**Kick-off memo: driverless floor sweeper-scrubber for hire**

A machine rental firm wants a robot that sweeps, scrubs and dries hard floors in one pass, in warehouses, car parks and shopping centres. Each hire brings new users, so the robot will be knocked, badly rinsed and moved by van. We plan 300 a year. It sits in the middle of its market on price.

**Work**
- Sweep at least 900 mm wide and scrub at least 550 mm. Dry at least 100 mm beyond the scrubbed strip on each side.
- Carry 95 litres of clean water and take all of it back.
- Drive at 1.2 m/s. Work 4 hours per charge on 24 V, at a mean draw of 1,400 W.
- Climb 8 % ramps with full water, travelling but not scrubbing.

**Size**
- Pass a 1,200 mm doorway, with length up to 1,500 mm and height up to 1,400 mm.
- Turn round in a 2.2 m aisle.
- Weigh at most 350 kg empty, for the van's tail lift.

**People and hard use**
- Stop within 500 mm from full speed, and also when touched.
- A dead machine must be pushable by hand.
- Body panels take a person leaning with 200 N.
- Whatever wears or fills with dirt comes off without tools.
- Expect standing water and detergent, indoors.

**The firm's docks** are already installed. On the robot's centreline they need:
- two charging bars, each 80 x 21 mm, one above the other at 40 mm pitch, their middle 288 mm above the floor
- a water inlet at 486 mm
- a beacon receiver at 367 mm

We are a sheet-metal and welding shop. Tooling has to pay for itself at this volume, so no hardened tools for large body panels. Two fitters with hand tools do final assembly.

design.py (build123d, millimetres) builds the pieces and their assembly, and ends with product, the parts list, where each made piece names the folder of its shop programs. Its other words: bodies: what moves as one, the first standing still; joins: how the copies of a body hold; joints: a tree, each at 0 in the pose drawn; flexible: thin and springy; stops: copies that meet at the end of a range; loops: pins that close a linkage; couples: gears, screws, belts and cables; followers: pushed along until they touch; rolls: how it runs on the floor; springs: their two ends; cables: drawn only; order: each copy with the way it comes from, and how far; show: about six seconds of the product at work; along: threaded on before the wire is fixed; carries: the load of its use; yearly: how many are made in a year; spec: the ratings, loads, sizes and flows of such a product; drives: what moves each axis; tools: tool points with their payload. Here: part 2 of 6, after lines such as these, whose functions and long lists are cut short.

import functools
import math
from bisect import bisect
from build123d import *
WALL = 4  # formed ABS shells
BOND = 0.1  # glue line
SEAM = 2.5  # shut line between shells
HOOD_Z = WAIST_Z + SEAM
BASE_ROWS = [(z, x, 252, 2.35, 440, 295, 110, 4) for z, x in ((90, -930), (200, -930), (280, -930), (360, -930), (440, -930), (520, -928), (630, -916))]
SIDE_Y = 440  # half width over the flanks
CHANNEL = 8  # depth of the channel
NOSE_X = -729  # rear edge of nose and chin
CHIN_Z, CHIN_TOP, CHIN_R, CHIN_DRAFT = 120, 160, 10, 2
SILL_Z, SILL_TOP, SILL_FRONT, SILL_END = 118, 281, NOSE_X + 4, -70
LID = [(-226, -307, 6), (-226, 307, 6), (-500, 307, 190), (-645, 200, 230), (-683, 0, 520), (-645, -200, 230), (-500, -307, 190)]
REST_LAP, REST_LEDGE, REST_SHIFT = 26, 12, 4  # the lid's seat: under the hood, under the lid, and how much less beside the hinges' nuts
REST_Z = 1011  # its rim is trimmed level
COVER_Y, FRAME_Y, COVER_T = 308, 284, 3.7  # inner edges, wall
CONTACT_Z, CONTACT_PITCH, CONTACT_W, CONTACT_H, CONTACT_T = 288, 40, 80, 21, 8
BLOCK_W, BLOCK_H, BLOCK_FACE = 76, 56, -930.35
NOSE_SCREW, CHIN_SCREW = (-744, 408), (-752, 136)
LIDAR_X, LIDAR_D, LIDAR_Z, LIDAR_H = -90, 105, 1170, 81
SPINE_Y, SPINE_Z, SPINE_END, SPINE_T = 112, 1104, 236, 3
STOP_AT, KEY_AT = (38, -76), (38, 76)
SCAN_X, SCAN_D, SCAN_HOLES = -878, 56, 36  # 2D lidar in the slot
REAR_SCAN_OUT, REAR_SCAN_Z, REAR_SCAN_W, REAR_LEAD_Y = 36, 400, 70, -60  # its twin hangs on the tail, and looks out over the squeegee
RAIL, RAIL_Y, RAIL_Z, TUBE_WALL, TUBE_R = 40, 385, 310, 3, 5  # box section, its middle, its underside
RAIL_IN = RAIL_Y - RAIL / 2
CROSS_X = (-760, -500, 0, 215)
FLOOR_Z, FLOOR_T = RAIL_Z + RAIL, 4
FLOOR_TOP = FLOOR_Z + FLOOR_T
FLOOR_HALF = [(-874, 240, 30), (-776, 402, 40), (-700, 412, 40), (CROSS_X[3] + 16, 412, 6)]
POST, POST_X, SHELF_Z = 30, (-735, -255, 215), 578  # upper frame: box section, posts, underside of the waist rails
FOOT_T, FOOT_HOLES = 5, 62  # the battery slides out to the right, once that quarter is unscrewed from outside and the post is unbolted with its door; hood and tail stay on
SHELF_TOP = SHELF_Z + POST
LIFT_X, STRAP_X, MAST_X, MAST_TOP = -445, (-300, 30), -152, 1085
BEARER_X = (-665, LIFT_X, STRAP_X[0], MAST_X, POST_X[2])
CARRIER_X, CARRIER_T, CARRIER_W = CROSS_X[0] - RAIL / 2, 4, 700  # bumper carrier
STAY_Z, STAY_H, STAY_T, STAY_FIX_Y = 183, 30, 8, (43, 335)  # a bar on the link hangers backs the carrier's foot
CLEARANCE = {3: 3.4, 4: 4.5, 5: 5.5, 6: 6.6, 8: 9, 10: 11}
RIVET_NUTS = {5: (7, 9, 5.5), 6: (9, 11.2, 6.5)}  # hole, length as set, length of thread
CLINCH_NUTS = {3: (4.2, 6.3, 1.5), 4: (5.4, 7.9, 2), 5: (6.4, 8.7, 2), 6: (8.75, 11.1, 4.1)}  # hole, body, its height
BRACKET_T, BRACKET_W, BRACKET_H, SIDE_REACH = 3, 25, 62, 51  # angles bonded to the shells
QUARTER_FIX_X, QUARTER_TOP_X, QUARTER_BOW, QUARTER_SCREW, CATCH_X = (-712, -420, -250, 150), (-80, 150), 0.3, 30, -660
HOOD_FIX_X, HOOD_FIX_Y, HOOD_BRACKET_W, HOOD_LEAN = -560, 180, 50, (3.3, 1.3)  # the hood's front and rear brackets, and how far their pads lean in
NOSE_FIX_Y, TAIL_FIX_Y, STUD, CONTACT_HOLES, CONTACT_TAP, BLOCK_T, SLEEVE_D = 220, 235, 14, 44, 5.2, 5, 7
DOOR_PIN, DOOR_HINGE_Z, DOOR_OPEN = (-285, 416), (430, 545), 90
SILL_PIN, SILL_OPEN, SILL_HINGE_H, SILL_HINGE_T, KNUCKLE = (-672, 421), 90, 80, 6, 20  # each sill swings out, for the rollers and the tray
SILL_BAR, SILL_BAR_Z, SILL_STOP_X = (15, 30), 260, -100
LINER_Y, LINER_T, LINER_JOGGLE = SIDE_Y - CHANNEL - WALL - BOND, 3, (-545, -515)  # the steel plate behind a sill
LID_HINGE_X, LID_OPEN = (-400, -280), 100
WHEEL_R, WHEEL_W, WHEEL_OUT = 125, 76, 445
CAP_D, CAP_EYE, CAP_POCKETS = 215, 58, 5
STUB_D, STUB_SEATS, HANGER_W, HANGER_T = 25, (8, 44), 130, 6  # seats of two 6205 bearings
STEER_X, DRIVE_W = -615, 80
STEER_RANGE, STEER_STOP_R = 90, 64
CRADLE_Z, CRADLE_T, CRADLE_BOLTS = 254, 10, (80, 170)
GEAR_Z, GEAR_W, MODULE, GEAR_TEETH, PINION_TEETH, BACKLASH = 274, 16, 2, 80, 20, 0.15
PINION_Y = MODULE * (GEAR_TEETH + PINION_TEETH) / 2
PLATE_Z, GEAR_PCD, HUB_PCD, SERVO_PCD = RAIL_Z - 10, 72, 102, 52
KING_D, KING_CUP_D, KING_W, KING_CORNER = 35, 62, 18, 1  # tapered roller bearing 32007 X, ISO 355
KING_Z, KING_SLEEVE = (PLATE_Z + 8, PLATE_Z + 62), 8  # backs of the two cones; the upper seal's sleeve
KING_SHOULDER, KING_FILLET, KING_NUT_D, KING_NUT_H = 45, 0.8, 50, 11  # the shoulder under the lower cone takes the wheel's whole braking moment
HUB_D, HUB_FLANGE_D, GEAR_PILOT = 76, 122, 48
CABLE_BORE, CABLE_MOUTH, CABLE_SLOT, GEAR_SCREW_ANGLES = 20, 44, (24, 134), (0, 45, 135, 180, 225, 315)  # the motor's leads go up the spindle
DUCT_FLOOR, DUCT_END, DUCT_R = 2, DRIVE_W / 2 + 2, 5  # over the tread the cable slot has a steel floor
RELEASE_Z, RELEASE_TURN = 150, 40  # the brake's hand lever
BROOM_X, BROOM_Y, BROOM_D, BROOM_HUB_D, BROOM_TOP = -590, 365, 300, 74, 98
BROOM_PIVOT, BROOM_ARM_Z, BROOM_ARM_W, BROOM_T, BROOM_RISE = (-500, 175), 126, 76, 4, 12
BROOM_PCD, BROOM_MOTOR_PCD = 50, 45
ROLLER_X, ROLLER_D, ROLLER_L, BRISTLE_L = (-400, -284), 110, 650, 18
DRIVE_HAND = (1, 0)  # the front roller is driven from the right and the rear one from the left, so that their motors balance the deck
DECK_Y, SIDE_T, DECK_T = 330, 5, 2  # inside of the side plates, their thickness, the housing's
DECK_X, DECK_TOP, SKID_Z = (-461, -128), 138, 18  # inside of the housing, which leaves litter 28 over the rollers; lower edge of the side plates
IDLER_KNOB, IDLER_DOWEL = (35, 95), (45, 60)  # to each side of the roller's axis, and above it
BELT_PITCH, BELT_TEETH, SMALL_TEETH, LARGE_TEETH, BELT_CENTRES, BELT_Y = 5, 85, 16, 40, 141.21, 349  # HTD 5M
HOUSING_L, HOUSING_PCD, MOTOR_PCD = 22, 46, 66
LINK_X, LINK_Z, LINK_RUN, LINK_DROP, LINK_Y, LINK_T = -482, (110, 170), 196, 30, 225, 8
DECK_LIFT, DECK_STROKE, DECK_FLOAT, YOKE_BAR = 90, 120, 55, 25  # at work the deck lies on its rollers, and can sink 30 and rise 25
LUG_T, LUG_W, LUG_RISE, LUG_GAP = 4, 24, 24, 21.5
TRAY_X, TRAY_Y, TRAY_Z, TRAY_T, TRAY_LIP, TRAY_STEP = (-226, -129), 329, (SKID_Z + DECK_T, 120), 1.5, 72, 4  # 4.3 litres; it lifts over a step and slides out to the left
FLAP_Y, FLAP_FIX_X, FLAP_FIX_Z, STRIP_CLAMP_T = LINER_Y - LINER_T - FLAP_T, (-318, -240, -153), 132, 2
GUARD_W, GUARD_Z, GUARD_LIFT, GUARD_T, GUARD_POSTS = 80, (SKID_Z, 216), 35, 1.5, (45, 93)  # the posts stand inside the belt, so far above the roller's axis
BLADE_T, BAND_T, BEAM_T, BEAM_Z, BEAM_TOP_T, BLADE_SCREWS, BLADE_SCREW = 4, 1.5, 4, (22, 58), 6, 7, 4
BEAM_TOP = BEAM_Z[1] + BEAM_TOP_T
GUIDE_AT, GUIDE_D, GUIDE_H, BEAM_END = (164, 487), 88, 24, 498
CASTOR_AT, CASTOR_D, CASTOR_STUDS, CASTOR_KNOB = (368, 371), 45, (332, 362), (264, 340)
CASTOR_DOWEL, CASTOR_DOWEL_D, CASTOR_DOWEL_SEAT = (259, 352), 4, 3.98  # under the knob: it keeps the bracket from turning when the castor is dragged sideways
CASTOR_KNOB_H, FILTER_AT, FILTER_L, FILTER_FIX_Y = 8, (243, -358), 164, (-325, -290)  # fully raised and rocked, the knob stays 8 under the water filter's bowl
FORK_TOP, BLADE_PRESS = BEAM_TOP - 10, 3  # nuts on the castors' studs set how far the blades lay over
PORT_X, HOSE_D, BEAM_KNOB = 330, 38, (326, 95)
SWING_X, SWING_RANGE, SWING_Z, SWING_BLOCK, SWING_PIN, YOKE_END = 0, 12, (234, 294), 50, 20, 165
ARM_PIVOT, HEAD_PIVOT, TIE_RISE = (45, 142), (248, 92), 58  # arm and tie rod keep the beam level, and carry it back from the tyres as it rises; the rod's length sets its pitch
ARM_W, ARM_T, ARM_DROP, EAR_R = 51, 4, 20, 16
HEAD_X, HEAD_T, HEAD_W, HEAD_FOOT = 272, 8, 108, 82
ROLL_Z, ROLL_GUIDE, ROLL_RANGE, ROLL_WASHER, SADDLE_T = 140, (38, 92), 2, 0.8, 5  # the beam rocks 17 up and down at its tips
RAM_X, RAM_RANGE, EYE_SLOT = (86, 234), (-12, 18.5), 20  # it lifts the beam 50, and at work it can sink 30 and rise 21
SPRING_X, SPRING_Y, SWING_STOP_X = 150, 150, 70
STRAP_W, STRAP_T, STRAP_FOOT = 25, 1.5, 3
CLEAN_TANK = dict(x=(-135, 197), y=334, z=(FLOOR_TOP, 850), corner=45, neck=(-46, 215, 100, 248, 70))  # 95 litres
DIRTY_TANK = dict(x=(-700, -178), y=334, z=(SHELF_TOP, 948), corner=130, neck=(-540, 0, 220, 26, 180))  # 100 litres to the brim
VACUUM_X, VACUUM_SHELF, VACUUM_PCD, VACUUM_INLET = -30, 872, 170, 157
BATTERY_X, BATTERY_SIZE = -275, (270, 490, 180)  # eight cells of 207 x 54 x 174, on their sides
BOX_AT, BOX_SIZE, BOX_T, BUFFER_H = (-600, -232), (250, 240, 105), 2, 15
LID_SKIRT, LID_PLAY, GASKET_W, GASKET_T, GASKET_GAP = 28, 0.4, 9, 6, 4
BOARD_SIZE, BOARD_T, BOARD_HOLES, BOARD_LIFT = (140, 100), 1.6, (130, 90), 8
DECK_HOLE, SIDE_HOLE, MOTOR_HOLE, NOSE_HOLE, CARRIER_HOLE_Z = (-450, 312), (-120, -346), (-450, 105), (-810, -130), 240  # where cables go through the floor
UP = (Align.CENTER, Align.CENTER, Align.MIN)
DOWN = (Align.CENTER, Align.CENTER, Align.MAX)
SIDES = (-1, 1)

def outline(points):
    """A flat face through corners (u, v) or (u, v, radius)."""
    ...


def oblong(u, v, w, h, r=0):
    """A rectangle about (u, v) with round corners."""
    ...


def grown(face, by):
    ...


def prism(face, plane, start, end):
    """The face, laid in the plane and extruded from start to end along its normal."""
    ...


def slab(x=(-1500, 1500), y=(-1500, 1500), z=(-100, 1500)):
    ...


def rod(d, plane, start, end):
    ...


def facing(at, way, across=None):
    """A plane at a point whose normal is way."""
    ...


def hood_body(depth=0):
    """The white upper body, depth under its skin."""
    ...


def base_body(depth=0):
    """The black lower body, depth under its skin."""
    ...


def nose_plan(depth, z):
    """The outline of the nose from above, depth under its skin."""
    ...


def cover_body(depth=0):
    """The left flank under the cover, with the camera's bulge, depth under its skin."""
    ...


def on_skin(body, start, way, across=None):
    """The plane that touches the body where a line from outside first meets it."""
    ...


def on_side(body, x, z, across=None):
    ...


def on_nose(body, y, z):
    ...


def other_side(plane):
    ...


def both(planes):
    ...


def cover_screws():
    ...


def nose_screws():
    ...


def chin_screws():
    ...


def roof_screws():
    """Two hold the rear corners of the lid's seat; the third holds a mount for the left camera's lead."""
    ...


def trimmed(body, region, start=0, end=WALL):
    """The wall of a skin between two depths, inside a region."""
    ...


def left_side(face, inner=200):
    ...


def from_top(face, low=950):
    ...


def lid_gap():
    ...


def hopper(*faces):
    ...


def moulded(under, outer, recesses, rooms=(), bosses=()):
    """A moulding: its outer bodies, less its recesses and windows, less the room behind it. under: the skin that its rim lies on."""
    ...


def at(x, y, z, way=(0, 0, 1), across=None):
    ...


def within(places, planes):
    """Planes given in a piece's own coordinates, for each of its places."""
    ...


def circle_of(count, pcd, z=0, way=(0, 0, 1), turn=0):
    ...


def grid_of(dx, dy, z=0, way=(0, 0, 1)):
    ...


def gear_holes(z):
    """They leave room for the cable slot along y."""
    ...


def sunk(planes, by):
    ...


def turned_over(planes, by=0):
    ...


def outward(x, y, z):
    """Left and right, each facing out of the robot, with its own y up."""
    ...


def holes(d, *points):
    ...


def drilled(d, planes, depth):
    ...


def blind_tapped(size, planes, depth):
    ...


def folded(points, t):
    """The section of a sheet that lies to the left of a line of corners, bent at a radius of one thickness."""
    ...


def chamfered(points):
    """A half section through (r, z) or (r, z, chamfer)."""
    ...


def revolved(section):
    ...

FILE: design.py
def box_tube(size, length, wall=TUBE_WALL, radius=TUBE_R, plane=Plane.XY):
    """Square tube from the plane along its normal."""
    with BuildPart() as tube:
        with BuildSketch(plane):
            RectangleRounded(size, size, radius)
            RectangleRounded(size - 2 * wall, size - 2 * wall, radius - wall, mode=Mode.SUBTRACT)
        extrude(amount=length)
    return tube.part


# ================================================================ places of the mechanism
DOWNWARD = (0, 0, -1)
AXLES = outward(0, RAIL_IN, WHEEL_R)
WHEEL_BEARINGS = within(AXLES, [at(0, 0, z) for z in STUB_SEATS])
STEER = at(STEER_X, 0, 0)
SERVO = at(STEER_X, PINION_Y, RAIL_Z)
PINION = at(STEER_X, PINION_Y, GEAR_Z, across=(math.cos(math.pi / PINION_TEETH), math.sin(math.pi / PINION_TEETH), 0))
KING_BEARINGS = [at(STEER_X, 0, KING_Z[0]), at(STEER_X, 0, KING_Z[1], DOWNWARD)]
DRIVE_BOLTS = within([STEER], grid_of(*CRADLE_BOLTS, CRADLE_Z + CRADLE_T))
GEAR_SCREWS = within([STEER], gear_holes(GEAR_Z + GEAR_W))
RELEASE = at(0, -100, RELEASE_Z, (0, -1, 0), (-1, 0, 0))
HUB_SCREWS = within([STEER], circle_of(4, HUB_PCD, RAIL_Z + 10, turn=45))
SERVO_SCREWS = within([SERVO], circle_of(4, SERVO_PCD, PLATE_Z - RAIL_Z, DOWNWARD, 45))
STOP_ANGLE = math.radians(STEER_RANGE + 13)
STEER_STOPS = [at(STEER_X - STEER_STOP_R, 0, GEAR_Z + GEAR_W),
               *(at(STEER_X - STEER_STOP_R * math.cos(STOP_ANGLE), s * STEER_STOP_R * math.sin(STOP_ANGLE), PLATE_Z, DOWNWARD) for s in SIDES)]
BROOMS = [at(BROOM_X, s * BROOM_Y, 0) for s in SIDES]
BROOM_REACH = BROOM_PIVOT[0] - BROOM_X
BROOM_PINS = outward(BROOM_REACH, BROOM_ARM_W / 2, BROOM_PIVOT[1])
BROOM_MOTORS = within(BROOMS, [at(0, 0, BROOM_ARM_Z + BROOM_T, DOWNWARD)])
BROOM_ADJUSTER = at(BROOM_REACH + 17 + BROOM_T, 0, BROOM_ARM_Z + 18, (1, 0, 0))
DECK = at(0, 0, DECK_LIFT)  # raised for travel
MOTOR_Z = ROLLER_D / 2 + BELT_CENTRES
DRIVE_ENDS = [outward(x, DECK_Y, ROLLER_D / 2)[hand] for x, hand in zip(ROLLER_X, DRIVE_HAND)]
IDLE_ENDS = [outward(x, DECK_Y + SIDE_T, ROLLER_D / 2)[1 - hand] for x, hand in zip(ROLLER_X, DRIVE_HAND)]
ROLLER_MOTORS = within(DRIVE_ENDS, [at(0, BELT_CENTRES, 0)])
ROLLER_BEARINGS = within(DRIVE_ENDS + IDLE_ENDS, [at(0, 0, -18), at(0, 0, -9)])
LARGE_PULLEYS, SMALL_PULLEYS = (sunk(ends, DECK_Y - BELT_Y) for ends in (DRIVE_ENDS, ROLLER_MOTORS))
HOUSING_SCREWS = within(DRIVE_ENDS + IDLE_ENDS, circle_of(3, HOUSING_PCD, SIDE_T, turn=90))
ROLLER_MOTOR_SCREWS = within(ROLLER_MOTORS, circle_of(4, MOTOR_PCD, SIDE_T, turn=45))
IDLER_KNOBS = within(IDLE_ENDS, [at(s * IDLER_KNOB[0], IDLER_KNOB[1], SIDE_T) for s in SIDES])
IDLER_DOWELS = within(IDLE_ENDS, [at(s * IDLER_DOWEL[0], IDLER_DOWEL[1], -SIDE_T) for s in SIDES])
LINK_LENGTH = math.hypot(LINK_RUN, DECK_LIFT - LINK_DROP)
LINK_PINS = [p for x, up in ((LINK_X - LINK_RUN, LINK_DROP), (LINK_X, DECK_LIFT)) for z in LINK_Z for p in outward(x, LINK_Y, z + up)]
LINKS = [facing(p.origin + p.z_dir, p.z_dir, (LINK_RUN, 0, DECK_LIFT - LINK_DROP)) for p in LINK_PINS[:4]]
FLAP_KNOBS = turned_over([outward(x, FLAP_Y - STRIP_CLAMP_T, FLAP_FIX_Z)[k] for k in (0, 1) for x in FLAP_FIX_X])
SILL_HINGES = [at(SILL_PIN[0], s * SILL_PIN[1], RAIL_Z - SILL_HINGE_H / 2, (0, 0, s)) for s in SIDES]
SILL_PINS = [at(SILL_PIN[0], s * SILL_PIN[1], RAIL_Z - SILL_HINGE_H) for s in SIDES]
KNUCKLE_L, SILL_BAR_IN = SILL_HINGE_H - 2 * SILL_HINGE_T - 2.5, LINER_Y - LINER_T - SILL_BAR[0]
SILL_BUSHES = within(SILL_HINGES, [at(0, 0, s * (KNUCKLE_L / 2 + 1), (0, 0, -s)) for s in SIDES])
SILL_CATCHES = outward(SILL_STOP_X, SILL_BAR_IN - 6, SILL_BAR_Z)
GUARD_FEET = within(DRIVE_ENDS, [at(0, rise, SIDE_T) for rise in GUARD_POSTS])
TRAY = at(sum(TRAY_X) / 2, 0, TRAY_Z[0])
TRAY_KNOB = at(0, -TRAY_Y, TRAY_LIP - 12, (0, -1, 0))
YOKE_BAR_Z, DECK_LUG_RISE = DECK_TOP + DECK_T, DECK_FLOAT + 14
YOKE_Z = SWING_Z[1] - 1.5 - RAIL  # underside of the swinging tube
DECK_EYES = [Vector(LIFT_X, 0, SHELF_Z - LUG_RISE), Vector(LIFT_X, 0, YOKE_BAR_Z + YOKE_BAR + DECK_LUG_RISE + DECK_LIFT)]
RAM_EYES = [Vector(RAM_X[0], 0, YOKE_Z - LUG_RISE), Vector(RAM_X[1], 0, HEAD_PIVOT[1] + TIE_RISE / 2)]
DECK_RAM, SQUEEGEE_RAM = facing(DECK_EYES[0], DOWNWARD), facing(RAM_EYES[0], RAM_EYES[1] - RAM_EYES[0])
EYE_PINS = [at(eye.X, 15, eye.Z, (0, -1, 0)) for eye in DECK_EYES + RAM_EYES]
ARM_WAY = Vector(HEAD_PIVOT[0] - ARM_PIVOT[0], 0, HEAD_PIVOT[1] - ARM_PIVOT[1])
ARM = facing((ARM_PIVOT[0], 0, ARM_PIVOT[1]), ARM_WAY.cross(Vector(0, 1, 0)), ARM_WAY)
ARM_PINS = [p for x, z in (ARM_PIVOT, HEAD_PIVOT) for p in outward(x, RAIL / 2 + SIDE_T, z)]
TIE_PINS = [outward(x, RAIL / 2 + SIDE_T, z + TIE_RISE)[1] for x, z in (ARM_PIVOT, HEAD_PIVOT)]
TIE = facing(TIE_PINS[0].offset(5).origin, (0, 1, 0), ARM_WAY)
ROLL_SCREWS = [at(HEAD_X + HEAD_T, y, z, (1, 0, 0)) for y, z in ((0, ROLL_Z), *((s * ROLL_GUIDE[0], ROLL_GUIDE[1]) for s in SIDES))]
SWING_STOP_Y = (RAIL / 2 + 6.7) / math.cos(math.radians(SWING_RANGE)) + (SWING_STOP_X - SWING_X) * math.tan(math.radians(SWING_RANGE))
SWING_STOPS = [at(SWING_STOP_X, s * SWING_STOP_Y, SWING_Z[1], DOWNWARD) for s in SIDES]
SPRING_SEATS = [at(SPRING_X, 0, YOKE_Z + RAIL), *(at(CROSS_X[3], s * SPRING_Y, RAIL_Z, DOWNWARD) for s in SIDES)]
SPRINGS = [facing((SPRING_X, 0, 301.5 + 1.2 * s), (0, 0, 1), (CROSS_X[3] - SPRING_X, s * SPRING_Y, 0)) for s in SIDES]
SPRING_SPAN = math.hypot(CROSS_X[3] - SPRING_X, SPRING_Y)
GUIDES = [at(GUIDE_AT[0], s * GUIDE_AT[1], BEAM_TOP) for s in SIDES]
CASTORS = [at(CASTOR_AT[0], s * CASTOR_AT[1], 0) for s in SIDES]
CASTOR_Z = CASTOR_D / 2 + BLADE_PRESS  # the castors land when the blades have laid over
BEAM_KNOBS = [at(BEAM_KNOB[0], s * BEAM_KNOB[1], BEAM_TOP + SADDLE_T) for s in SIDES]
CASTOR_KNOBS = [at(CASTOR_KNOB[0], s * CASTOR_KNOB[1], BEAM_TOP + ARM_T) for s in SIDES]
CASTOR_DOWELS = [at(CASTOR_DOWEL[0], s * CASTOR_DOWEL[1], BEAM_Z[1]) for s in SIDES]
CASTOR_NUTS = [at(x, s * CASTOR_AT[1], BEAM_TOP + ARM_T, across=(1, s * 0.6, 0)) for s in SIDES for x in CASTOR_STUDS]
CARRIER_SCREWS = [at(CARRIER_X - CARRIER_T, y, RAIL_Z + RAIL / 2, (-1, 0, 0)) for y in (-300, -110, 110, 300)]
STAY_SCREWS = [at(CARRIER_X - CARRIER_T, s * y, STAY_Z, (-1, 0, 0)) for y in STAY_FIX_Y for s in SIDES]
CHIN_TOP_SCREWS = [at(-840, s * 240, CHIN_TOP) for s in SIDES]
SCAN_SCREWS = [at(SCAN_X, s * SCAN_HOLES / 2, CHIN_TOP - WALL - CARRIER_T, DOWNWARD) for s in SIDES]
TAIL_FACE = BASE_ROWS[0][5]
REAR_SCAN = at(TAIL_FACE + REAR_SCAN_OUT, 0, REAR_SCAN_Z, DOWNWARD)
REAR_SCAN_SCREWS = within([REAR_SCAN], [at(0, s * SCAN_HOLES / 2, -BRACKET_T, DOWNWARD) for s in SIDES])
REAR_SCAN_BOLTS = [at(TAIL_FACE + BRACKET_T, s * (REAR_SCAN_W / 2 - 10), REAR_SCAN_Z + 30, (1, 0, 0)) for s in SIDES]  # their round heads are inside, beside the suction hose
TAIL_GROMMET = at(TAIL_FACE, REAR_LEAD_Y, REAR_SCAN_Z - 5, (1, 0, 0))
CONTACTS = [at(BLOCK_FACE, 0, CONTACT_Z + s * CONTACT_PITCH / 2, (-1, 0, 0)) for s in SIDES]
CONTACT_SLEEVES = within(CONTACTS, [at(s * CONTACT_HOLES / 2, 0, 0, DOWNWARD) for s in SIDES])
CONTACT_SCREWS = sunk(CONTACT_SLEEVES, -2 * BLOCK_T - 2)
DOOR_HINGES = [at(DOOR_PIN[0], s * DOOR_PIN[1], z, (0, 0, s)) for s in SIDES for z in DOOR_HINGE_Z]
CATCHES = outward(CATCH_X, SIDE_Y - 11.6, SHELF_TOP - 42)
PANEL_SWITCHES = [at(*spot, SPINE_Z) for spot in (STOP_AT, KEY_AT)]
MAST_FACE = MAST_X + POST / 2
MAST_SCREWS = [at(MAST_FACE + 4, 0, z, (1, 0, 0)) for z in (VACUUM_SHELF + 25, VACUUM_SHELF + 75, MAST_TOP - 60, MAST_TOP - 15)]
LIDAR_SCREWS = [at(LIDAR_X + dx, 0, LIDAR_Z - 4, DOWNWARD) for dx in (-10, 25)]
VACUUM_FEET = within([at(VACUUM_X, 0, VACUUM_SHELF)], circle_of(3, VACUUM_PCD))
STRAP_SCREWS = [at(x, s * (tank["y"] + 18), tank["z"][0] + STRAP_FOOT) for x, tank in zip(STRAP_X, (DIRTY_TANK, CLEAN_TANK)) for s in SIDES]
BATTERY_SCREWS = within([at(BATTERY_X, 0, FLOOR_TOP)], grid_of(BATTERY_SIZE[0] - 70, BATTERY_SIZE[1] + 22, 3))
BOX = at(*BOX_AT, FLOOR_TOP + BUFFER_H)
BOX_FEET = grid_of(BOX_SIZE[0] - 110, BOX_SIZE[1] - 30)
BOX_LID = at(0, 0, BOX_SIZE[2] + GASKET_GAP + BOX_T, DOWNWARD)
BOX_LID_SCREWS = [at(x, s * (BOX_SIZE[1] / 2 + BOX_T + LID_PLAY), BOX_SIZE[2] - 12, (0, s, 0)) for s in SIDES for x in (-80, 80)]
BOX_GROMMETS = [at(BOX_SIZE[0] / 2, y, 55, (1, 0, 0)) for y in (-60, 0, 60)] + [at(-BOX_SIZE[0] / 2, y, 55, (-1, 0, 0)) for y in (0, 60)] + [at(78, -BOX_SIZE[1] / 2, 55, (0, -1, 0))]
BOARD = at(-42, 42, BOX_T + BOARD_LIFT)
BOARD_POSTS = within([BOARD], grid_of(*BOARD_HOLES))
# bought units on two feet: length, width, height, and their places on the floor or in the box; none stands in the battery's way out to the right
UNITS = {"Computer": (160, 136, 50, [at(-792, 0, FLOOR_TOP, across=(0, 1, 0))]), "Traction controller": (150, 110, 55, [at(-630, 290, FLOOR_TOP)]),
         "Roller controller": (104, 70, 36, [at(-630, 186, FLOOR_TOP), at(-462, 215, FLOOR_TOP, across=(0, 1, 0))]),
         "Pump": (130, 62, 64, [at(-218, -318, FLOOR_TOP)]), "Water valve": (50, 36, 62, [at(-360, -318, FLOOR_TOP), at(-800, 250, FLOOR_TOP, across=(0, 1, 0))])}  # spray, fill
BOX_UNITS = {"Main fuse": (110, 34, 34, [at(50, -80, BOX_T)]), "Contactor": (56, 44, 70, [at(78, -22, BOX_T)]), "Power relay": (36, 30, 44, [at(78, 30, BOX_T)]),
             "Charge diode": (46, 30, 30, [at(78, 72, BOX_T)]), "Converter": (74, 56, 32, [at(-70, -68, BOX_T)]), "Safety relay": (56, 22, 76, [at(-72, -25, BOX_T)]),
             "Fuse block": (130, 50, 30, [at(-25, -BOX_SIZE[1] / 2, 45, (0, -1, 0), (1, 0, 0))])}  # outside the box, behind the left door
FLOOR_HOLES = [at(x, y, FLOOR_TOP) for x, y in (MOTOR_HOLE, NOSE_HOLE, *((DECK_HOLE[0], s * DECK_HOLE[1]) for s in SIDES))]
SMALL_HOLES = [at(*SIDE_HOLE, FLOOR_TOP), at(CARRIER_X - CARRIER_T, 0, CARRIER_HOLE_Z, (-1, 0, 0))]
POST_FEET = [at(POST_X[1], s * RAIL_Y, z, (0, 0, up), (1, 0, 0)) for z, up in ((FLOOR_TOP, 1), (SHELF_Z, -1)) for s in SIDES]
POST_SCREWS = within(POST_FEET, [at(s * FOOT_HOLES / 2, 0, FOOT_T) for s in SIDES])
FILTER = at(*FILTER_AT, RAIL_Z, DOWNWARD)
FILTER_SCREWS = [at(CROSS_X[3], y, RAIL_Z - 4, DOWNWARD) for y in FILTER_FIX_Y]


def on_deck(planes):
    return within([DECK], planes)


def feet(units):
    return [p for length, _, _, places in units.values() for p in within(places, [at(s * (length / 2 + 7), 0, 3) for s in SIDES])]


def on_shell(plane, z, up=1, bow=0):
    """The place of a shell bracket: its corner at the height z behind a plane on the skin, its own x toward the shell; bow: how far the shell curves in over its face."""
    way = Vector(plane.z_dir.X, plane.z_dir.Y).normalized()
    corner = plane.origin - way * (WALL + BOND + bow)
    return facing((corner.X, corner.Y, z), (0, 0, up), way)


@functools.cache
def quarter_tops():
    """The places of the two brackets on the left waist rail."""
    top = SHELF_TOP + BRACKET_T
    return [on_shell(on_side(base_body(), x, top - QUARTER_SCREW), top, -1, QUARTER_BOW * (x == QUARTER_TOP_X[-1])) for x in QUARTER_TOP_X]


@functools.cache
def side_brackets():
    """Both quarters below, the left one above, both door catches and the nose."""
    pairs = lambda planes: [p for plane in planes for p in (plane, other_side(plane))]
    below = [on_shell(on_side(base_body(), x, RAIL_Z + 30), RAIL_Z - BRACKET_T, bow=QUARTER_BOW * (x == QUARTER_FIX_X[0])) for x in QUARTER_FIX_X]
    catch = at(CATCH_X, CATCHES[0].origin.Y, SHELF_TOP + BRACKET_T, DOWNWARD, (0, -1, 0))
    return pairs(below) + quarter_tops() + pairs([catch, on_shell(on_nose(base_body(), -NOSE_FIX_Y, FLOOR_TOP + 35), FLOOR_TOP)])


def quarter_brackets():
    """They stay on the right waist rail when the quarter comes off."""
    return [other_side(p) for p in quarter_tops()]


@functools.cache
def quarter_screws():
    """Through the right quarter from outside, under the hood's edge"""
    return [facing(on_skin(base_body(), p.offset(50).origin, -p.z_dir).origin, p.z_dir) for p in within(quarter_brackets(), [at(0, 0, QUARTER_SCREW, (1, 0, 0))])]


@functools.cache
def side_bracket_screws():
    """Up into the side rails, and down into the waist rails."""
    return [at((p.origin - p.x_dir * SIDE_REACH).X, math.copysign(RAIL_Y, p.origin.Y), p.origin.Z, -p.z_dir) for p in side_brackets()[:-2] + quarter_brackets()]


@functools.cache
def nose_bracket_screws():
    return within(side_brackets()[-2:], [at(-SIDE_REACH, 0, BRACKET_T)])


@functools.cache
def hood_brackets():
    """Two beside the waist rails, behind the doors; two behind the rear bearer."""
    rear = on_skin(hood_body(), (600, -HOOD_FIX_Y - HOOD_BRACKET_W / 2, HOOD_Z), (-1, 0, 0)).origin
    return both([on_shell(on_side(hood_body(), HOOD_FIX_X, HOOD_Z), SHELF_TOP)]) + both([on_shell(at(rear.X - 0.05, -HOOD_FIX_Y, 0, (1, 0, 0)), SHELF_TOP)])


@functools.cache
def hood_screws():
    level, out = SHELF_Z + POST / 2, POST / 2 + BRACKET_T
    return outward(HOOD_FIX_X, RAIL_Y + out, level) + [at(BEARER_X[-1] + out, s * HOOD_FIX_Y, level, (1, 0, 0)) for s in SIDES]


@functools.cache
def rivet_nuts():
    """The M6 nuts in the tubes of the chassis, each with its tube."""
    side = lambda name, p: f"{name}-{1 if p.origin.Y < 0 else 2}"
    rail = lambda planes: [(side("Side rail" if p.origin.Z < FLOOR_TOP else "Waist rail", p), p) for p in planes]
    hood = sunk(hood_screws(), BRACKET_T)
    others = {"Rear cross member-1": sunk(FILTER_SCREWS, 4), "Front cross member-1": sunk(CARRIER_SCREWS, CARRIER_T), "Bearer-3": sunk(STRAP_SCREWS[:2], STRAP_FOOT),
              "Bearer-5": hood[2:], "Mast-1": sunk(MAST_SCREWS, 4)}
    return (rail(sunk(side_bracket_screws(), BRACKET_T) + hood[:2] + sunk(POST_SCREWS[:4], FOOT_T + FLOOR_T) + sunk(POST_SCREWS[4:], FOOT_T))
            + [(tube, p) for tube, planes in others.items() for p in planes])


def nut_holes(tube, x=0, y=0, z=0):
    """The holes for the rivet nuts of a tube whose origin lies at x, y, z."""
    drilled(RIVET_NUTS[6][0], [facing(p.origin - Vector(x, y, z), p.z_dir) for name, p in rivet_nuts() if name == tube], TUBE_WALL)


@functools.cache
def clinch_nuts(d):
    """The nuts of one size on the far side of sheets, each with its sheet."""
    floor = lambda planes: [at(p.origin.X, p.origin.Y, FLOOR_Z, DOWNWARD) for p in planes]
    in_box = lambda planes, by: within([BOX], turned_over(planes, by + BOX_T))
    sheets = {3: {"Electrical box-1": in_box(BOARD_POSTS, BOARD_LIFT)},
              4: {"Electrical box-1": in_box(feet(BOX_UNITS), 3) + in_box(BOX_LID_SCREWS, BOX_T + LID_PLAY)},
              5: {"Floor-1": floor(feet(UNITS)), "Bumper carrier-1": turned_over(CHIN_TOP_SCREWS, WALL + CARRIER_T),
                  **{f"Chin tab-{k + 1}": within([tab], turned_over([chin_tab_hole()], CARRIER_T)) for k, tab in enumerate(chin_tabs())}},
              6: {"Floor-1": floor(BATTERY_SCREWS + nose_bracket_screws() + STRAP_SCREWS[2:] + within([BOX], BOX_FEET)), "Vacuum shelf-1": turned_over(VACUUM_FEET, 4)}}
    return [(sheet, p) for sheet, planes in sheets[d].items() for p in planes]


def seats(nuts):
    return [plane for _, plane in nuts]


@functools.cache
def cover_inserts():
    """Each stands out of the frame until it meets the cover."""
    left = [facing(on_skin(cover_body(COVER_T), p.offset(5).origin, -p.z_dir).origin - p.z_dir * 0.04, p.z_dir) for p in cover_screws()]
    return both(left)


@functools.cache
def lid_hinges():
    first, last = (on_skin(hood_body(), (x, LID[1][1] + SEAM / 2, 1300), DOWNWARD) for x in LID_HINGE_X)
    along = (last.origin - first.origin).normalized()
    up = (first.z_dir - along * first.z_dir.dot(along)).normalized()
    return [Plane(p.origin + up * 0.4, along.cross(up), up) for p in (first, last)]


def lid_hinge_screws(side):
    """side: 1 on the lid, -1 on the hood."""
    return within(lid_hinges(), [at(side * 16, y, 4) for y in (-15, 15)])


def under_roof(screws, depth):
    """Where screws through the roof come out, depth under its skin."""
    return [facing(on_skin(hood_body(depth), p.origin, -p.z_dir).origin - p.z_dir * 0.35, -p.z_dir) for p in screws]


@functools.cache
def lid_hinge_nuts():
    return under_roof(lid_hinge_screws(-1), 2 * WALL + BOND) + under_roof(lid_hinge_screws(1), WALL)


@functools.cache
def tie_mount():
    return under_roof(roof_screws()[2:], WALL)[0]


# ================================================================ chassis
def make_side_rail():
    with BuildPart() as rail:
        add(box_tube(RAIL, CROSS_X[3] - CROSS_X[0] + RAIL, plane=at(CROSS_X[0] - RAIL / 2, 0, 0, (1, 0, 0))))
        nut_holes("Side rail-2", y=RAIL_Y, z=RAIL_Z + RAIL / 2)
    return rail.part


def cross_tube(size, span):
    return box_tube(size, span, plane=at(0, -span / 2, 0, (0, 1, 0)))


def make_front_cross_member():
    with BuildPart() as member:
        add(cross_tube(RAIL, 2 * RAIL_IN))
        nut_holes("Front cross member-1", CROSS_X[0], z=RAIL_Z + RAIL / 2)
    return member.part


def make_cross_member():
    with BuildPart() as member:
        add(cross_tube(RAIL, 2 * RAIL_IN))
        drilled(18, [at(0, 0, -RAIL / 2, DOWNWARD)], TUBE_WALL)  # drains it, and clears the swing pin
    return member.part


def make_rear_cross_member():
    below = lambda planes: [at(p.origin.X - CROSS_X[3], p.origin.Y, -RAIL / 2, DOWNWARD) for p in planes]
    with BuildPart() as member:
        add(cross_tube(RAIL, 2 * RAIL_IN))
        nut_holes("Rear cross member-1", CROSS_X[3], z=RAIL_Z + RAIL / 2)
        drilled(RIVET_NUTS[5][0], below(SPRING_SEATS[1:]), TUBE_WALL)
    return member.part


def make_floor():
    spots = lambda planes: [(p.origin.X, p.origin.Y) for p in planes]
    with BuildPart() as floor:
        with BuildSketch(Plane.XY.offset(FLOOR_Z)):
            add(outline(FLOOR_HALF + [(x, -y, r) for x, y, r in FLOOR_HALF[::-1]]))
            add([oblong(STEER_X, 38, 136, 212, 30), oblong(LIFT_X, 19, 54, 96, 20)], mode=Mode.SUBTRACT)
            holes(40, *spots(FLOOR_HOLES + [OUTLET]))
            holes(20, SIDE_HOLE)
            holes(10, *spots(POST_SCREWS[:4]))
            for d in (5, 6):
                holes(CLINCH_NUTS[d][0], *spots(p for sheet, p in clinch_nuts(d) if sheet == "Floor-1"))
        extrude(amount=FLOOR_T)
    return floor.part


def make_post():
    return box_tube(POST, SHELF_Z - FLOOR_TOP)


def make_door_post():
    return box_tube(POST, SHELF_Z - FLOOR_TOP - 2 * FOOT_T)


def make_post_foot():
    with BuildPart() as foot:
        with BuildSketch():
            RectangleRounded(FOOT_HOLES + 24, POST, 4)
            holes(CLEARANCE[6], *[(s * FOOT_HOLES / 2, 0) for s in SIDES])
        extrude(amount=FOOT_T)
    return foot.part


def make_waist_rail():
    with BuildPart() as rail:
        add(box_tube(POST, POST_X[2] - POST_X[0] + POST, plane=at(POST_X[0] - POST / 2, 0, 0, (1, 0, 0))))
        for k, s in enumerate(SIDES):
            nut_holes(f"Waist rail-{k + 1}", y=s * RAIL_Y, z=SHELF_Z + POST / 2)
    return rail.part


def make_bearer():
    with BuildPart() as bearer:
        add(cross_tube(POST, 2 * RAIL_Y - POST))
        for k in (3, 5):
            nut_holes(f"Bearer-{k}", BEARER_X[k - 1], z=SHELF_Z + POST / 2)
    return bearer.part


def make_mast():
    with BuildPart() as mast:
        add(box_tube(POST, MAST_TOP - SHELF_TOP))
        nut_holes("Mast-1", MAST_X, z=SHELF_TOP)
    return mast.part


def make_axle_hanger():
    with BuildPart() as hanger:
        add(prism(folded([(HANGER_W / 2, -40), (HANGER_W / 2, 0), (-HANGER_W / 2, 0), (-HANGER_W / 2, -40)], HANGER_T), Plane.XZ, WHEEL_R - FLOOR_Z + 12, 35))
        add(slab((-RAIL / 2 - 0.2, RAIL / 2 + 0.2), (RAIL_Z - WHEEL_R, 300), (-10, 10)), mode=Mode.SUBTRACT)
        drilled(20.2, [Plane.XY], HANGER_T)
    return hanger.part

def make_steering_plate():
    with BuildPart() as plate:
        with BuildSketch(Plane.XY.offset(PLATE_Z)):
            add(oblong((CROSS_X[0] + CROSS_X[1]) / 2, 30, CROSS_X[1] - CROSS_X[0] + 16, 250, 12))
            holes(HUB_D + 0.2, (STEER_X, 0))
            holes(40.2, (STEER_X, PINION_Y))
            holes(8, *[(p.origin.X, p.origin.Y) for p in HUB_SCREWS + STEER_STOPS[1:]])
            holes(CLEARANCE[5], *[(p.origin.X, p.origin.Y) for p in SERVO_SCREWS])
        extrude(amount=RAIL_Z - PLATE_Z)
    return plate.part


def make_link_hanger():
    """Its nose braces the bumper's stay."""
    x, low, high = LINK_X - LINK_RUN, LINK_Z[0] + LINK_DROP, LINK_Z[1] + LINK_DROP
    seat = [(CARRIER_X, STAY_Z + STAY_H / 2), (CARRIER_X + STAY_T, STAY_Z + STAY_H / 2), (CARRIER_X + STAY_T, STAY_Z - STAY_H / 2)]
    with BuildPart() as hanger:
        with BuildSketch():
            add(outline([(CARRIER_X, RAIL_Z), *seat, (x - 22, low - 20, 14), (x + 22, low - 20, 14), (x + 90, RAIL_Z - 20, 20), (CROSS_X[1] + 14, RAIL_Z - 20, 8), (CROSS_X[1] + 14, RAIL_Z)]))
            holes(8.2, (x, low), (x, high))
        extrude(amount=SIDE_T)
    return hanger.part


def make_bumper_stay():
    with BuildPart() as stay:
        Box(STAY_T, CARRIER_W, STAY_H)
        drilled(6, [at(-STAY_T / 2, p.origin.Y, 0, (-1, 0, 0)) for p in STAY_SCREWS], STAY_T)
    return stay.part


def make_broom_hanger():
    width, back = BROOM_ARM_W + 1 + 2 * BROOM_T, BROOM_ADJUSTER.origin.X
    with BuildPart() as hanger:
        add(prism(folded([(BROOM_REACH - 18, -width / 2), (back, -width / 2), (back, width / 2), (BROOM_REACH - 18, width / 2)], BROOM_T), Plane.XY, BROOM_ARM_Z + 4, RAIL_Z))
        drilled(10.3, sunk(BROOM_PINS, -BROOM_T - 1), BROOM_T + 1)
        drilled(8, [BROOM_ADJUSTER], BROOM_T)
    return hanger.part


def make_swing_plate():
    with BuildPart() as plate:
        with BuildSketch(Plane.XY.offset(SWING_Z[1])):
            add(outline([(SWING_X - 45, -60, 8), (SWING_STOP_X + 16, -60, 8), (SWING_STOP_X + 16, 60, 8), (SWING_X - 45, 60, 8)]))
            holes(16, (SWING_X, 0))
            holes(8, *[(p.origin.X, p.origin.Y) for p in SWING_STOPS])
        extrude(amount=RAIL_Z - SWING_Z[1])
    return plate.part


def lug(rise, slot=0):
    """Two hold each eye of an actuator; a slot runs from the pin toward the foot."""
    with BuildPart() as plate:
        with BuildSketch(Plane.XY.offset(-LUG_T / 2)):
            add(outline([(-LUG_W / 2, -rise), (LUG_W / 2, -rise), (LUG_W / 2, LUG_W / 2, LUG_W / 2), (-LUG_W / 2, LUG_W / 2, LUG_W / 2)]))
            add(oblong(0, -slot / 2, 6.3, 6.3 + slot, 3.15), mode=Mode.SUBTRACT)
        extrude(amount=LUG_T)
    return plate.part


def make_lug():
    return lug(LUG_RISE)


def make_deck_lug():
    return lug(DECK_LUG_RISE, DECK_FLOAT)


def make_head_lug():
    return lug(HEAD_X - RAM_X[1])


def make_hinge_tab():
    gap, post = DOOR_PIN[1] - RAIL_Y - POST / 2, POST_X[1] - DOOR_PIN[0]
    with BuildPart() as tab:
        with BuildSketch(Plane.XY.offset(-6.5)):
            add(outline([(-9, -9, 6), (post - 12, -gap), (post + 10, -gap), (post + 10, 0, 6), (-9, 8, 6)]))
            holes(5, (0, 0))
        extrude(amount=5)
    return tab.part


def nose_stud_length():
    plane = nose_screws()[0]
    return (abs(plane.origin.Y) - RAIL_Y - POST / 2) / abs(plane.z_dir.Y) - WALL - BOND


def nose_stud_mitre():
    return math.degrees(math.acos(abs(nose_screws()[0].z_dir.Y)))


def make_nose_stud():
    with BuildPart() as stud:
        Cylinder(STUD / 2, nose_stud_length() + 10, align=DOWN)
        split(bisect_by=Plane(Pos(0, 0, -nose_stud_length()) * Rot(0, nose_stud_mitre(), 0)))
        blind_tapped(5, [Plane.XY], 10)
    return stud.part


def make_tail_stud():
    with BuildPart() as stud:
        Box(STUD, STUD, 88, align=DOWN)
        blind_tapped(5, [Plane.XY], 10)
    return stud.part


def make_lidar_bracket():
    with BuildPart() as bracket:
        add(prism(folded([(LIDAR_X + 38, LIDAR_Z), (MAST_FACE, LIDAR_Z), (MAST_FACE, MAST_TOP - 75)], 4), Plane.XZ, -22, 22))
        drilled(CLEARANCE[6], MAST_SCREWS[2:] + LIDAR_SCREWS, 4)
    return bracket.part


def make_scanner_bracket():
    """It roofs the rear 2D lidar against drips and knocks."""
    with BuildPart() as bracket:
        add(prism(folded([(TAIL_FACE, REAR_SCAN_Z + 45), (TAIL_FACE, REAR_SCAN_Z), (REAR_SCAN.origin.X + REAR_SCAN_W / 2, REAR_SCAN_Z)], BRACKET_T), Plane.XZ, -REAR_SCAN_W / 2, REAR_SCAN_W / 2))
        fillet(bracket.edges().filter_by(Axis.Z).group_by(Axis.X)[-1], SCAN_D / 2)
        drilled(CLEARANCE[4], REAR_SCAN_SCREWS, BRACKET_T)
        drilled(CLEARANCE[5], REAR_SCAN_BOLTS, BRACKET_T)
    return bracket.part


def make_vacuum_shelf():
    with BuildPart() as shelf:
        add(prism(folded([(MAST_FACE, VACUUM_SHELF + 90), (MAST_FACE, VACUUM_SHELF - 4), (VACUUM_X + 100, VACUUM_SHELF - 4)], 4), Plane.XZ, -90, 90))
        drilled(CLEARANCE[6], MAST_SCREWS[:2], 4)
        drilled(CLINCH_NUTS[6][0], VACUUM_FEET, 4)
        drilled(90, [at(VACUUM_X, 0, VACUUM_SHELF)], 4)  # cooling air
    return shelf.part


@functools.cache
def make_side_bracket():
    """An angle bonded to a shell, with a slot for its screw."""
    with BuildPart() as bracket:
        add(prism(folded([(-SIDE_REACH - 13, 0), (0, 0), (0, BRACKET_H)], BRACKET_T), Plane.XZ, -BRACKET_W / 2, BRACKET_W / 2))
        add(prism(oblong(4 - SIDE_REACH, 0, 20, 7.6, 3.8), Plane.XY, 0, BRACKET_T), mode=Mode.SUBTRACT)
    return bracket.part


def make_quarter_bracket():
    with BuildPart() as bracket:
        add(make_side_bracket())
        drilled(5, [at(0, 0, QUARTER_SCREW, (1, 0, 0))], BRACKET_T)
    return bracket.part


def hood_bracket(k):
    """Bonded inside the hood, it reaches down beside a tube; k: 0 at the front, 1 at the rear."""
    place, screw = hood_brackets()[2 * k], hood_screws()[2 * k]
    step = place.to_local_coords(screw.origin).X
    with BuildPart() as bracket:
        add(prism(folded([(step, -POST), (step, 0), (0.3, 0), (0.3 - HOOD_LEAN[k], 50)], BRACKET_T), Plane.XZ, -HOOD_BRACKET_W / 2, HOOD_BRACKET_W / 2))
        drilled(7.5, [at(step, 0, -POST / 2, (1, 0, 0))], BRACKET_T)
    return bracket.part


def make_front_hood_bracket():
    return hood_bracket(0)


def make_rear_hood_bracket():
    return hood_bracket(1)


@functools.cache
def make_door_hinge():
    """A gooseneck: it carries the door out past the quarter panel's edge."""
    face, t = SIDE_Y - CHANNEL - WALL - BOND - DOOR_PIN[1], 3
    with BuildPart() as hinge:
        with BuildSketch(Plane.XY.offset(-t / 2)):
            add(outline([(7, 7, 7), (-7, 7, 7), (-7, -24, 3), (-28, -24, 18), (-28, -2, 2), (-44, -2), (-44, -14, 4), (-40, -38, 26), (7, -38, 10)]))
            holes(6.2, (0, 0))
        extrude(amount=t)
        add(prism(folded([(-14, -t / 2), (face, -t / 2), (face, 32)], t), Plane.YZ, -84, -44))
    return hinge.part


def rest_outline():
    return grown(lid_gap(), REST_LAP)


def rest_window():
    return Pos(0, REST_SHIFT) * grown(outline([(x, y, max(r, 2 * REST_LEDGE)) for x, y, r in LID]), -REST_LEDGE)


def make_lid_rest():
    """A frame bonded under the roof's opening: the lid lies on it all round, and the hinges are bolted through it."""
    with BuildPart() as rest:
        add(trimmed(hood_body, from_top(rest_outline(), REST_Z) - from_top(rest_window()), WALL + BOND, 2 * WALL + BOND))
        drilled(CLEARANCE[4], lid_hinge_screws(-1) + roof_screws()[:2], 18)
    return rest.part


def make_door_strike():
    with BuildPart() as strike:
        Cylinder(12, 1.5, align=UP)
    return strike.part


def make_sill_hinge():
    """A C under the side rail, with the pin at the origin and its own y outward; the open sill stops against its front edge."""
    front, rear, back, half = -11, 38, -48, SILL_HINGE_H / 2
    with BuildPart() as hinge:
        add(prism(folded([(-front, half), (back, half), (back, -half), (-front, -half)], SILL_HINGE_T), Plane.YZ, front, rear))
        add(prism(outline([(front, back), (rear, back), (rear, -14, 6), (8, -front, 6), (front, -front, -front)]), Plane.XY, -half, half), mode=Mode.INTERSECT)
        drilled(10.2, [at(0, 0, half)], SILL_HINGE_H)
    return hinge.part


def make_sill_stop():
    return box_tube(POST, RAIL_Z - SILL_BAR_Z + SILL_BAR[1] / 2)


def make_sill_knuckle():
    with BuildPart() as knuckle:
        Box(KNUCKLE, KNUCKLE, KNUCKLE_L)
        Cylinder(6, KNUCKLE_L, mode=Mode.SUBTRACT)
    return knuckle.part


def make_sill_bar():
    """It takes a kick on the sill to the hinge and the stop."""
    start, end = SILL_PIN[0] + KNUCKLE / 2, SILL_STOP_X + POST / 2
    with BuildPart() as bar:
        with BuildSketch(Plane.YZ.offset(start)):
            RectangleRounded(*SILL_BAR, 3)
            RectangleRounded(SILL_BAR[0] - 4, SILL_BAR[1] - 4, 1, mode=Mode.SUBTRACT)
        extrude(amount=end - start)
    return bar.part


@functools.cache
def make_left_liner():
    """Bonded behind the sill, it carries the flap."""
    front, rear, top, low = SILL_PIN[0] + 17, SILL_STOP_X + POST / 2, SILL_BAR_Z + SILL_BAR[1] / 2, SILL_Z + 4
    with BuildPart() as liner:
        add(prism(folded([(front, -LINER_Y - CHANNEL), (LINER_JOGGLE[0], -LINER_Y - CHANNEL), (LINER_JOGGLE[1], -LINER_Y), (rear, -LINER_Y)], LINER_T), Plane.XY, low, top))
        add(left_side(outline([(front, low + 30, 6), (-505, low + 30, 20), (-470, low, 20), (-142, low, 4), (-142, 180, 40), (rear, 252, 6), (rear, top), (front, top, 6)])), mode=Mode.INTERSECT)
        drilled(5, [outward(x, LINER_Y, FLAP_FIX_Z)[0] for x in FLAP_FIX_X], LINER_T)
    return liner.part


def make_right_liner():
    return mirror(make_left_liner(), Plane.XZ)


# ================================================================ bumper
def make_bumper_carrier():
    top, bow = CHIN_TOP - WALL, nose_plan(14, CHIN_TOP).edges().filter_by(GeomType.BSPLINE)[0]
    corners = [(round(p.X), round(p.Y), 60) for p in (bow @ (k / 20) for k in range(21)) if p.X < NOSE_X - 40]
    ear = [(NOSE_X - 6, 414, 4), (NOSE_X - 6, CARRIER_W / 2 + 4, 4), (CARRIER_X - 14, CARRIER_W / 2 + 4), (CARRIER_X - 14, CARRIER_W / 2)]
    with BuildPart() as carrier:
        with BuildSketch(Plane.XY.offset(top - CARRIER_T)):
            add(outline(sorted(corners, key=lambda p: p[1]) + ear + [(p[0], -p[1], *p[2:]) for p in ear[::-1]]))
        extrude(amount=CARRIER_T)
        add(prism(folded([(CARRIER_X - 14, top - CARRIER_T), (CARRIER_X, top - CARRIER_T), (CARRIER_X, FLOOR_Z - 6)], CARRIER_T), Plane.XZ, -CARRIER_W / 2, CARRIER_W / 2))
        drilled(CLEARANCE[6], CARRIER_SCREWS + STAY_SCREWS, CARRIER_T)
        drilled(CLINCH_NUTS[5][0], sunk(CHIN_TOP_SCREWS, WALL), CARRIER_T)
        drilled(CLEARANCE[4], SCAN_SCREWS, CARRIER_T)
        drilled(20, SMALL_HOLES[1:], CARRIER_T)
    return carrier.part


def chin_tabs():
    return [on_shell(p.offset(-1.05), CHIN_TOP - WALL - CARRIER_T, -1) for p in chin_screws()]


def chin_tab_hole():
    lean = math.radians(CHIN_DRAFT)
    level = CHIN_TOP - WALL - CARRIER_T - CHIN_SCREW[1] + (WALL + BOND) * math.tan(lean)
    return at(level * math.tan(lean), 0, level, (math.cos(lean), 0, -math.sin(lean)))


def make_chin_tab():
    with BuildPart() as tab:
        add(prism(folded([(-34, 0), (0, 0), (26 * math.tan(math.radians(CHIN_DRAFT)), 26)], CARRIER_T), Plane.XZ, -10, 10))
        drilled(CLINCH_NUTS[5][0], [chin_tab_hole()], CARRIER_T)
    return tab.part


def contact_plate(width, height):
    with BuildPart() as plate:
        with BuildSketch():
            RectangleRounded(width, height, 6)
            with GridLocations(CONTACT_HOLES, CONTACT_PITCH, 2, 2):
                Circle(SLEEVE_D / 2 + 0.1, mode=Mode.SUBTRACT)
        extrude(amount=BLOCK_T)
    return plate.part


def make_contact_block():
    return contact_plate(BLOCK_W - 0.4, BLOCK_H - 0.4)


def make_contact_backing():
    return contact_plate(BLOCK_W + 20, BLOCK_H + 24)


def make_contact():
    with BuildPart() as contact:
        with BuildSketch():
            RectangleRounded(CONTACT_W, CONTACT_H, 3)
        extrude(amount=CONTACT_T)
        chamfer(contact.edges().group_by(Axis.Z)[-1], 1.5)
        blind_tapped(4, [at(s * CONTACT_HOLES / 2, 0, 0, DOWNWARD) for s in SIDES], CONTACT_TAP)
    return contact.part


# ================================================================ steering
CRADLE_TOP, GEAR_TOP, HUB_TOP = CRADLE_Z + CRADLE_T, GEAR_Z + GEAR_W, KING_Z[1] + KING_SLEEVE
SPINDLE_TOP = HUB_TOP + KING_NUT_H + 2
CONE_R, RELIEF_R, CUP_R, CUP_STOP_R = KING_D / 2, KING_D / 2 - 1.15, KING_CUP_D / 2 - 0.01, KING_CUP_D / 2 - 3.5
SPINDLE = chamfered([(0, CRADLE_TOP), (45, CRADLE_TOP, 1), (45, GEAR_Z, 1), (GEAR_PILOT / 2, GEAR_Z), (GEAR_PILOT / 2, GEAR_TOP + 4, 1), (KING_SHOULDER / 2, GEAR_TOP + 4), (KING_SHOULDER / 2, KING_Z[0], 1),
                     (CONE_R, KING_Z[0]), (CONE_R, HUB_TOP - 2), (RELIEF_R, HUB_TOP - 2), (RELIEF_R, HUB_TOP + 1), (CONE_R, HUB_TOP + 1), (CONE_R, SPINDLE_TOP, 1.2), (0, SPINDLE_TOP)])
SPINDLE_FILLETS = {(CONE_R, KING_Z[0]): KING_FILLET}
STEERING_HUB = chamfered([(CUP_R, PLATE_Z, 0.5), (HUB_D / 2, PLATE_Z, 1), (HUB_D / 2, RAIL_Z), (HUB_FLANGE_D / 2, RAIL_Z, 1), (HUB_FLANGE_D / 2, RAIL_Z + 10, 1), (HUB_D / 2, RAIL_Z + 10), (HUB_D / 2, HUB_TOP, 1),
                          (CUP_R, HUB_TOP, 0.5), (CUP_R, KING_Z[1] - KING_W), (CUP_STOP_R, KING_Z[1] - KING_W), (CUP_STOP_R, KING_Z[0] + KING_W), (CUP_R, KING_Z[0] + KING_W)])
GEAR_R, PINION_R = MODULE * (GEAR_TEETH + 2) / 2, MODULE * (PINION_TEETH + 2) / 2
GEAR_BLANK = chamfered([(GEAR_PILOT / 2 + 0.02, 0, 0.5), (GEAR_R, 0), (GEAR_R, GEAR_W), (GEAR_PILOT / 2 + 0.02, GEAR_W, 0.5)])
PINION_BLANK = chamfered([(7.01, 0, 0.5), (PINION_R, 0), (PINION_R, GEAR_W + 1), (15, GEAR_W + 1), (15, GEAR_W + 13, 0.5), (7.01, GEAR_W + 13, 0.5)])
SOFT_GEAR_BORE, SOFT_PINION_BORE, HARD_DEPTH = GEAR_PILOT - 0.2, 13.8, 1  # the teeth are induction hardened, and the bores then ground to size
PINION_SCREW = at(0, 15, GEAR_W + 6, (0, 1, 0))


def duct_mouths():
    """Where the leads go down, on each side of the tyre."""
    return [oblong(0, s * (DUCT_END + CABLE_SLOT[1] / 2) / 2, CABLE_SLOT[0], CABLE_SLOT[1] / 2 - DUCT_END, DUCT_R) for s in SIDES]


def make_cradle(duct=True):
    """The spindle's flange roofs its duct, so that the motor's leads cross the tyre shut in on all four sides."""
    with BuildPart() as cradle:
        with BuildSketch():
            RectangleRounded(CRADLE_BOLTS[0] + 36, CRADLE_BOLTS[1] + 36, 16)
            with GridLocations(*CRADLE_BOLTS, 2, 2):
                Circle(CLEARANCE[10] / 2, mode=Mode.SUBTRACT)
            holes(8, *[(p.origin.X, p.origin.Y) for p in gear_holes(0)])
            add(duct_mouths(), mode=Mode.SUBTRACT)
        extrude(amount=CRADLE_T)
        if duct:
            with BuildSketch(Plane.XY.offset(DUCT_FLOOR)):
                RectangleRounded(*CABLE_SLOT, DUCT_R)
            extrude(amount=CRADLE_T, mode=Mode.SUBTRACT)
    return cradle.part


def make_spindle():
    with BuildPart() as spindle:
        revolved([(*corner, SPINDLE_FILLETS.get(corner, 0)) for corner in SPINDLE])  # its top is threaded M35 x 1.5
        with Locations((0, 0, CRADLE_TOP)):
            Cylinder(CABLE_BORE / 2, SPINDLE_TOP - CRADLE_TOP, align=UP, mode=Mode.SUBTRACT)
            Cone(CABLE_MOUTH / 2, CABLE_BORE / 2, (CABLE_MOUTH - CABLE_BORE) / 2, align=UP, mode=Mode.SUBTRACT)
        drilled(CLEARANCE[8], gear_holes(GEAR_Z), GEAR_Z - CRADLE_TOP)
    return spindle.part


def make_steering_hub():
    with BuildPart() as hub:
        revolved(STEERING_HUB)
        drilled(CLEARANCE[8], circle_of(4, HUB_PCD, RAIL_Z + 10, turn=45), 10)
    return hub.part


def tooth_gaps(teeth, width):
    """The gaps of a spur gear of 20 degrees, with a tooth on +x."""
    pitch, angle = MODULE * teeth / 2, math.radians(20)
    base, root, tip = pitch * math.cos(angle), pitch - 1.25 * MODULE, pitch + MODULE + 0.3
    involute = lambda r: math.tan(a := math.acos(min(base / r, 1))) - a
    half = lambda r: (math.pi * MODULE / 2 + BACKLASH) / 2 / pitch + involute(r) - involute(pitch)
    point = lambda r, side: Vector(r * math.cos(half(r)), side * r * math.sin(half(r)))
    radii = [max(base, root + 0.7) + (tip - max(base, root + 0.7)) * k / 4 for k in range(5)]
    foot = lambda side: Vector(root, side * (root * half(root) - 0.35))
    flanks = [Edge.make_spline([foot(s), *(point(r, s) for r in radii)]) for s in SIDES]
    gap = Face(Wire([flanks[0], Edge.make_line(point(tip, -1), point(tip, 1)), flanks[1], Edge.make_line(foot(1), foot(-1))]))
    return [Solid.extrude(gap.rotate(Axis.Z, (k + 0.5) * 360 / teeth), (0, 0, width)) for k in range(teeth)]


def make_steering_gear():
    with BuildPart() as gear:
        revolved(GEAR_BLANK)
        add(tooth_gaps(GEAR_TEETH, GEAR_W), mode=Mode.SUBTRACT)
        drilled(CLEARANCE[8], gear_holes(GEAR_W), GEAR_W)
        drilled(8, [at(-STEER_STOP_R, 0, GEAR_W)], GEAR_W)
    return gear.part


def make_steering_pinion():
    with BuildPart() as pinion:
        revolved(PINION_BLANK)
        add(tooth_gaps(PINION_TEETH, GEAR_W + 1), mode=Mode.SUBTRACT)
        add(slab((0, 9.3), (-2.5, 2.5), (0, 40)), mode=Mode.SUBTRACT)  # keyway, DIN 6885
        drilled(5, [PINION_SCREW], 10)
    return pinion.part


# ================================================================ rear wheels
STUB_END = STUB_SEATS[1] + 15
STUB_AXLE = chamfered([(0, -20), (10, -20, 1.2), (10, 0), (22, 0, 0.5), (22, 3, 0.5), (16, 3), (16, STUB_SEATS[0], 0.3), (STUB_D / 2, STUB_SEATS[0]), (STUB_D / 2, STUB_END - 0.5, 0.8),
                       (8.85, STUB_END - 0.5), (8.85, STUB_END + 2.5), (10, STUB_END + 2.5), (10, STUB_END + 13, 1.2), (0, STUB_END + 13)])  # both ends M20 x 1.5
WHEEL_FACE = WHEEL_OUT - RAIL_IN
CAP_RING = WHEEL_FACE - 10  # an O-ring in the hub grips the cap and keeps water from the bearings
WHEEL_CAPS = within(AXLES, [at(0, 0, WHEEL_FACE + 1, across=(0.14, 1, 0))])


def make_stub_axle():
    with BuildPart() as axle:
        revolved(STUB_AXLE)
    return axle.part


def wheel_cap_features():
    """Its face is z = 0."""
    r, t = CAP_D / 2, 2.5
    spun = lambda section: Solid.revolve(Plane.XZ * outline(section), 360, Axis.Z)
    pocket = lambda by: outline([(50 - by, -14 - by, 15 + by), (r + 6, -27 - by), (r + 6, 27 + by), (50 - by, 14 + by, 15 + by)])
    around = lambda solid: [solid.rotate(Axis.Z, k * 360 / CAP_POCKETS) for k in range(CAP_POCKETS)]
    pockets = around(hopper(Plane.XY.offset(-1.2) * pocket(0), Plane.XY.offset(0.2) * pocket(1.6)))
    return dict(under=slab((-r - 30, r + 30), (-r - 30, r + 30), (-40, -7)), outer=[spun([(0, -7), (r, -7), (r - 0.3, 0, 1.5), (0, 0)])],
                recesses=[*pockets, rod(CAP_EYE - 8, Plane.XY, -t - 1, 1)], rooms=[spun([(0, -7), (r - t, -7), (r - t - 0.2, -t - 0.5), (0, -t - 0.5)])],
                bosses=[spun([(28.9, -t - 0.5), (31.6, -t - 0.5), (31.48, -14), (31, -15), (29.05, -15)])])


@functools.cache
def make_wheel_cap():
    features = wheel_cap_features()
    return moulded(**{**features, "outer": features["outer"] + features["bosses"]})


# ================================================================ brooms
BROOM_HUB = chamfered([(6.01, BROOM_TOP, 0.5), (BROOM_HUB_D / 2, BROOM_TOP, 0.5), (BROOM_HUB_D / 2, BROOM_TOP + 6, 1.5), (14, BROOM_TOP + 6), (14, BROOM_TOP + 21, 0.5), (6.01, BROOM_TOP + 21, 0.5)])
BROOM_SET_SCREW = at(13, 0, BROOM_TOP + 14, (1, 0, 0))


def make_broom_hub():
    with BuildPart() as hub:
        revolved(BROOM_HUB)
        drilled(5, circle_of(3, BROOM_PCD, BROOM_TOP + 6, turn=60), 6)
        drilled(5, [BROOM_SET_SCREW.offset(1)], 10)
    return hub.part
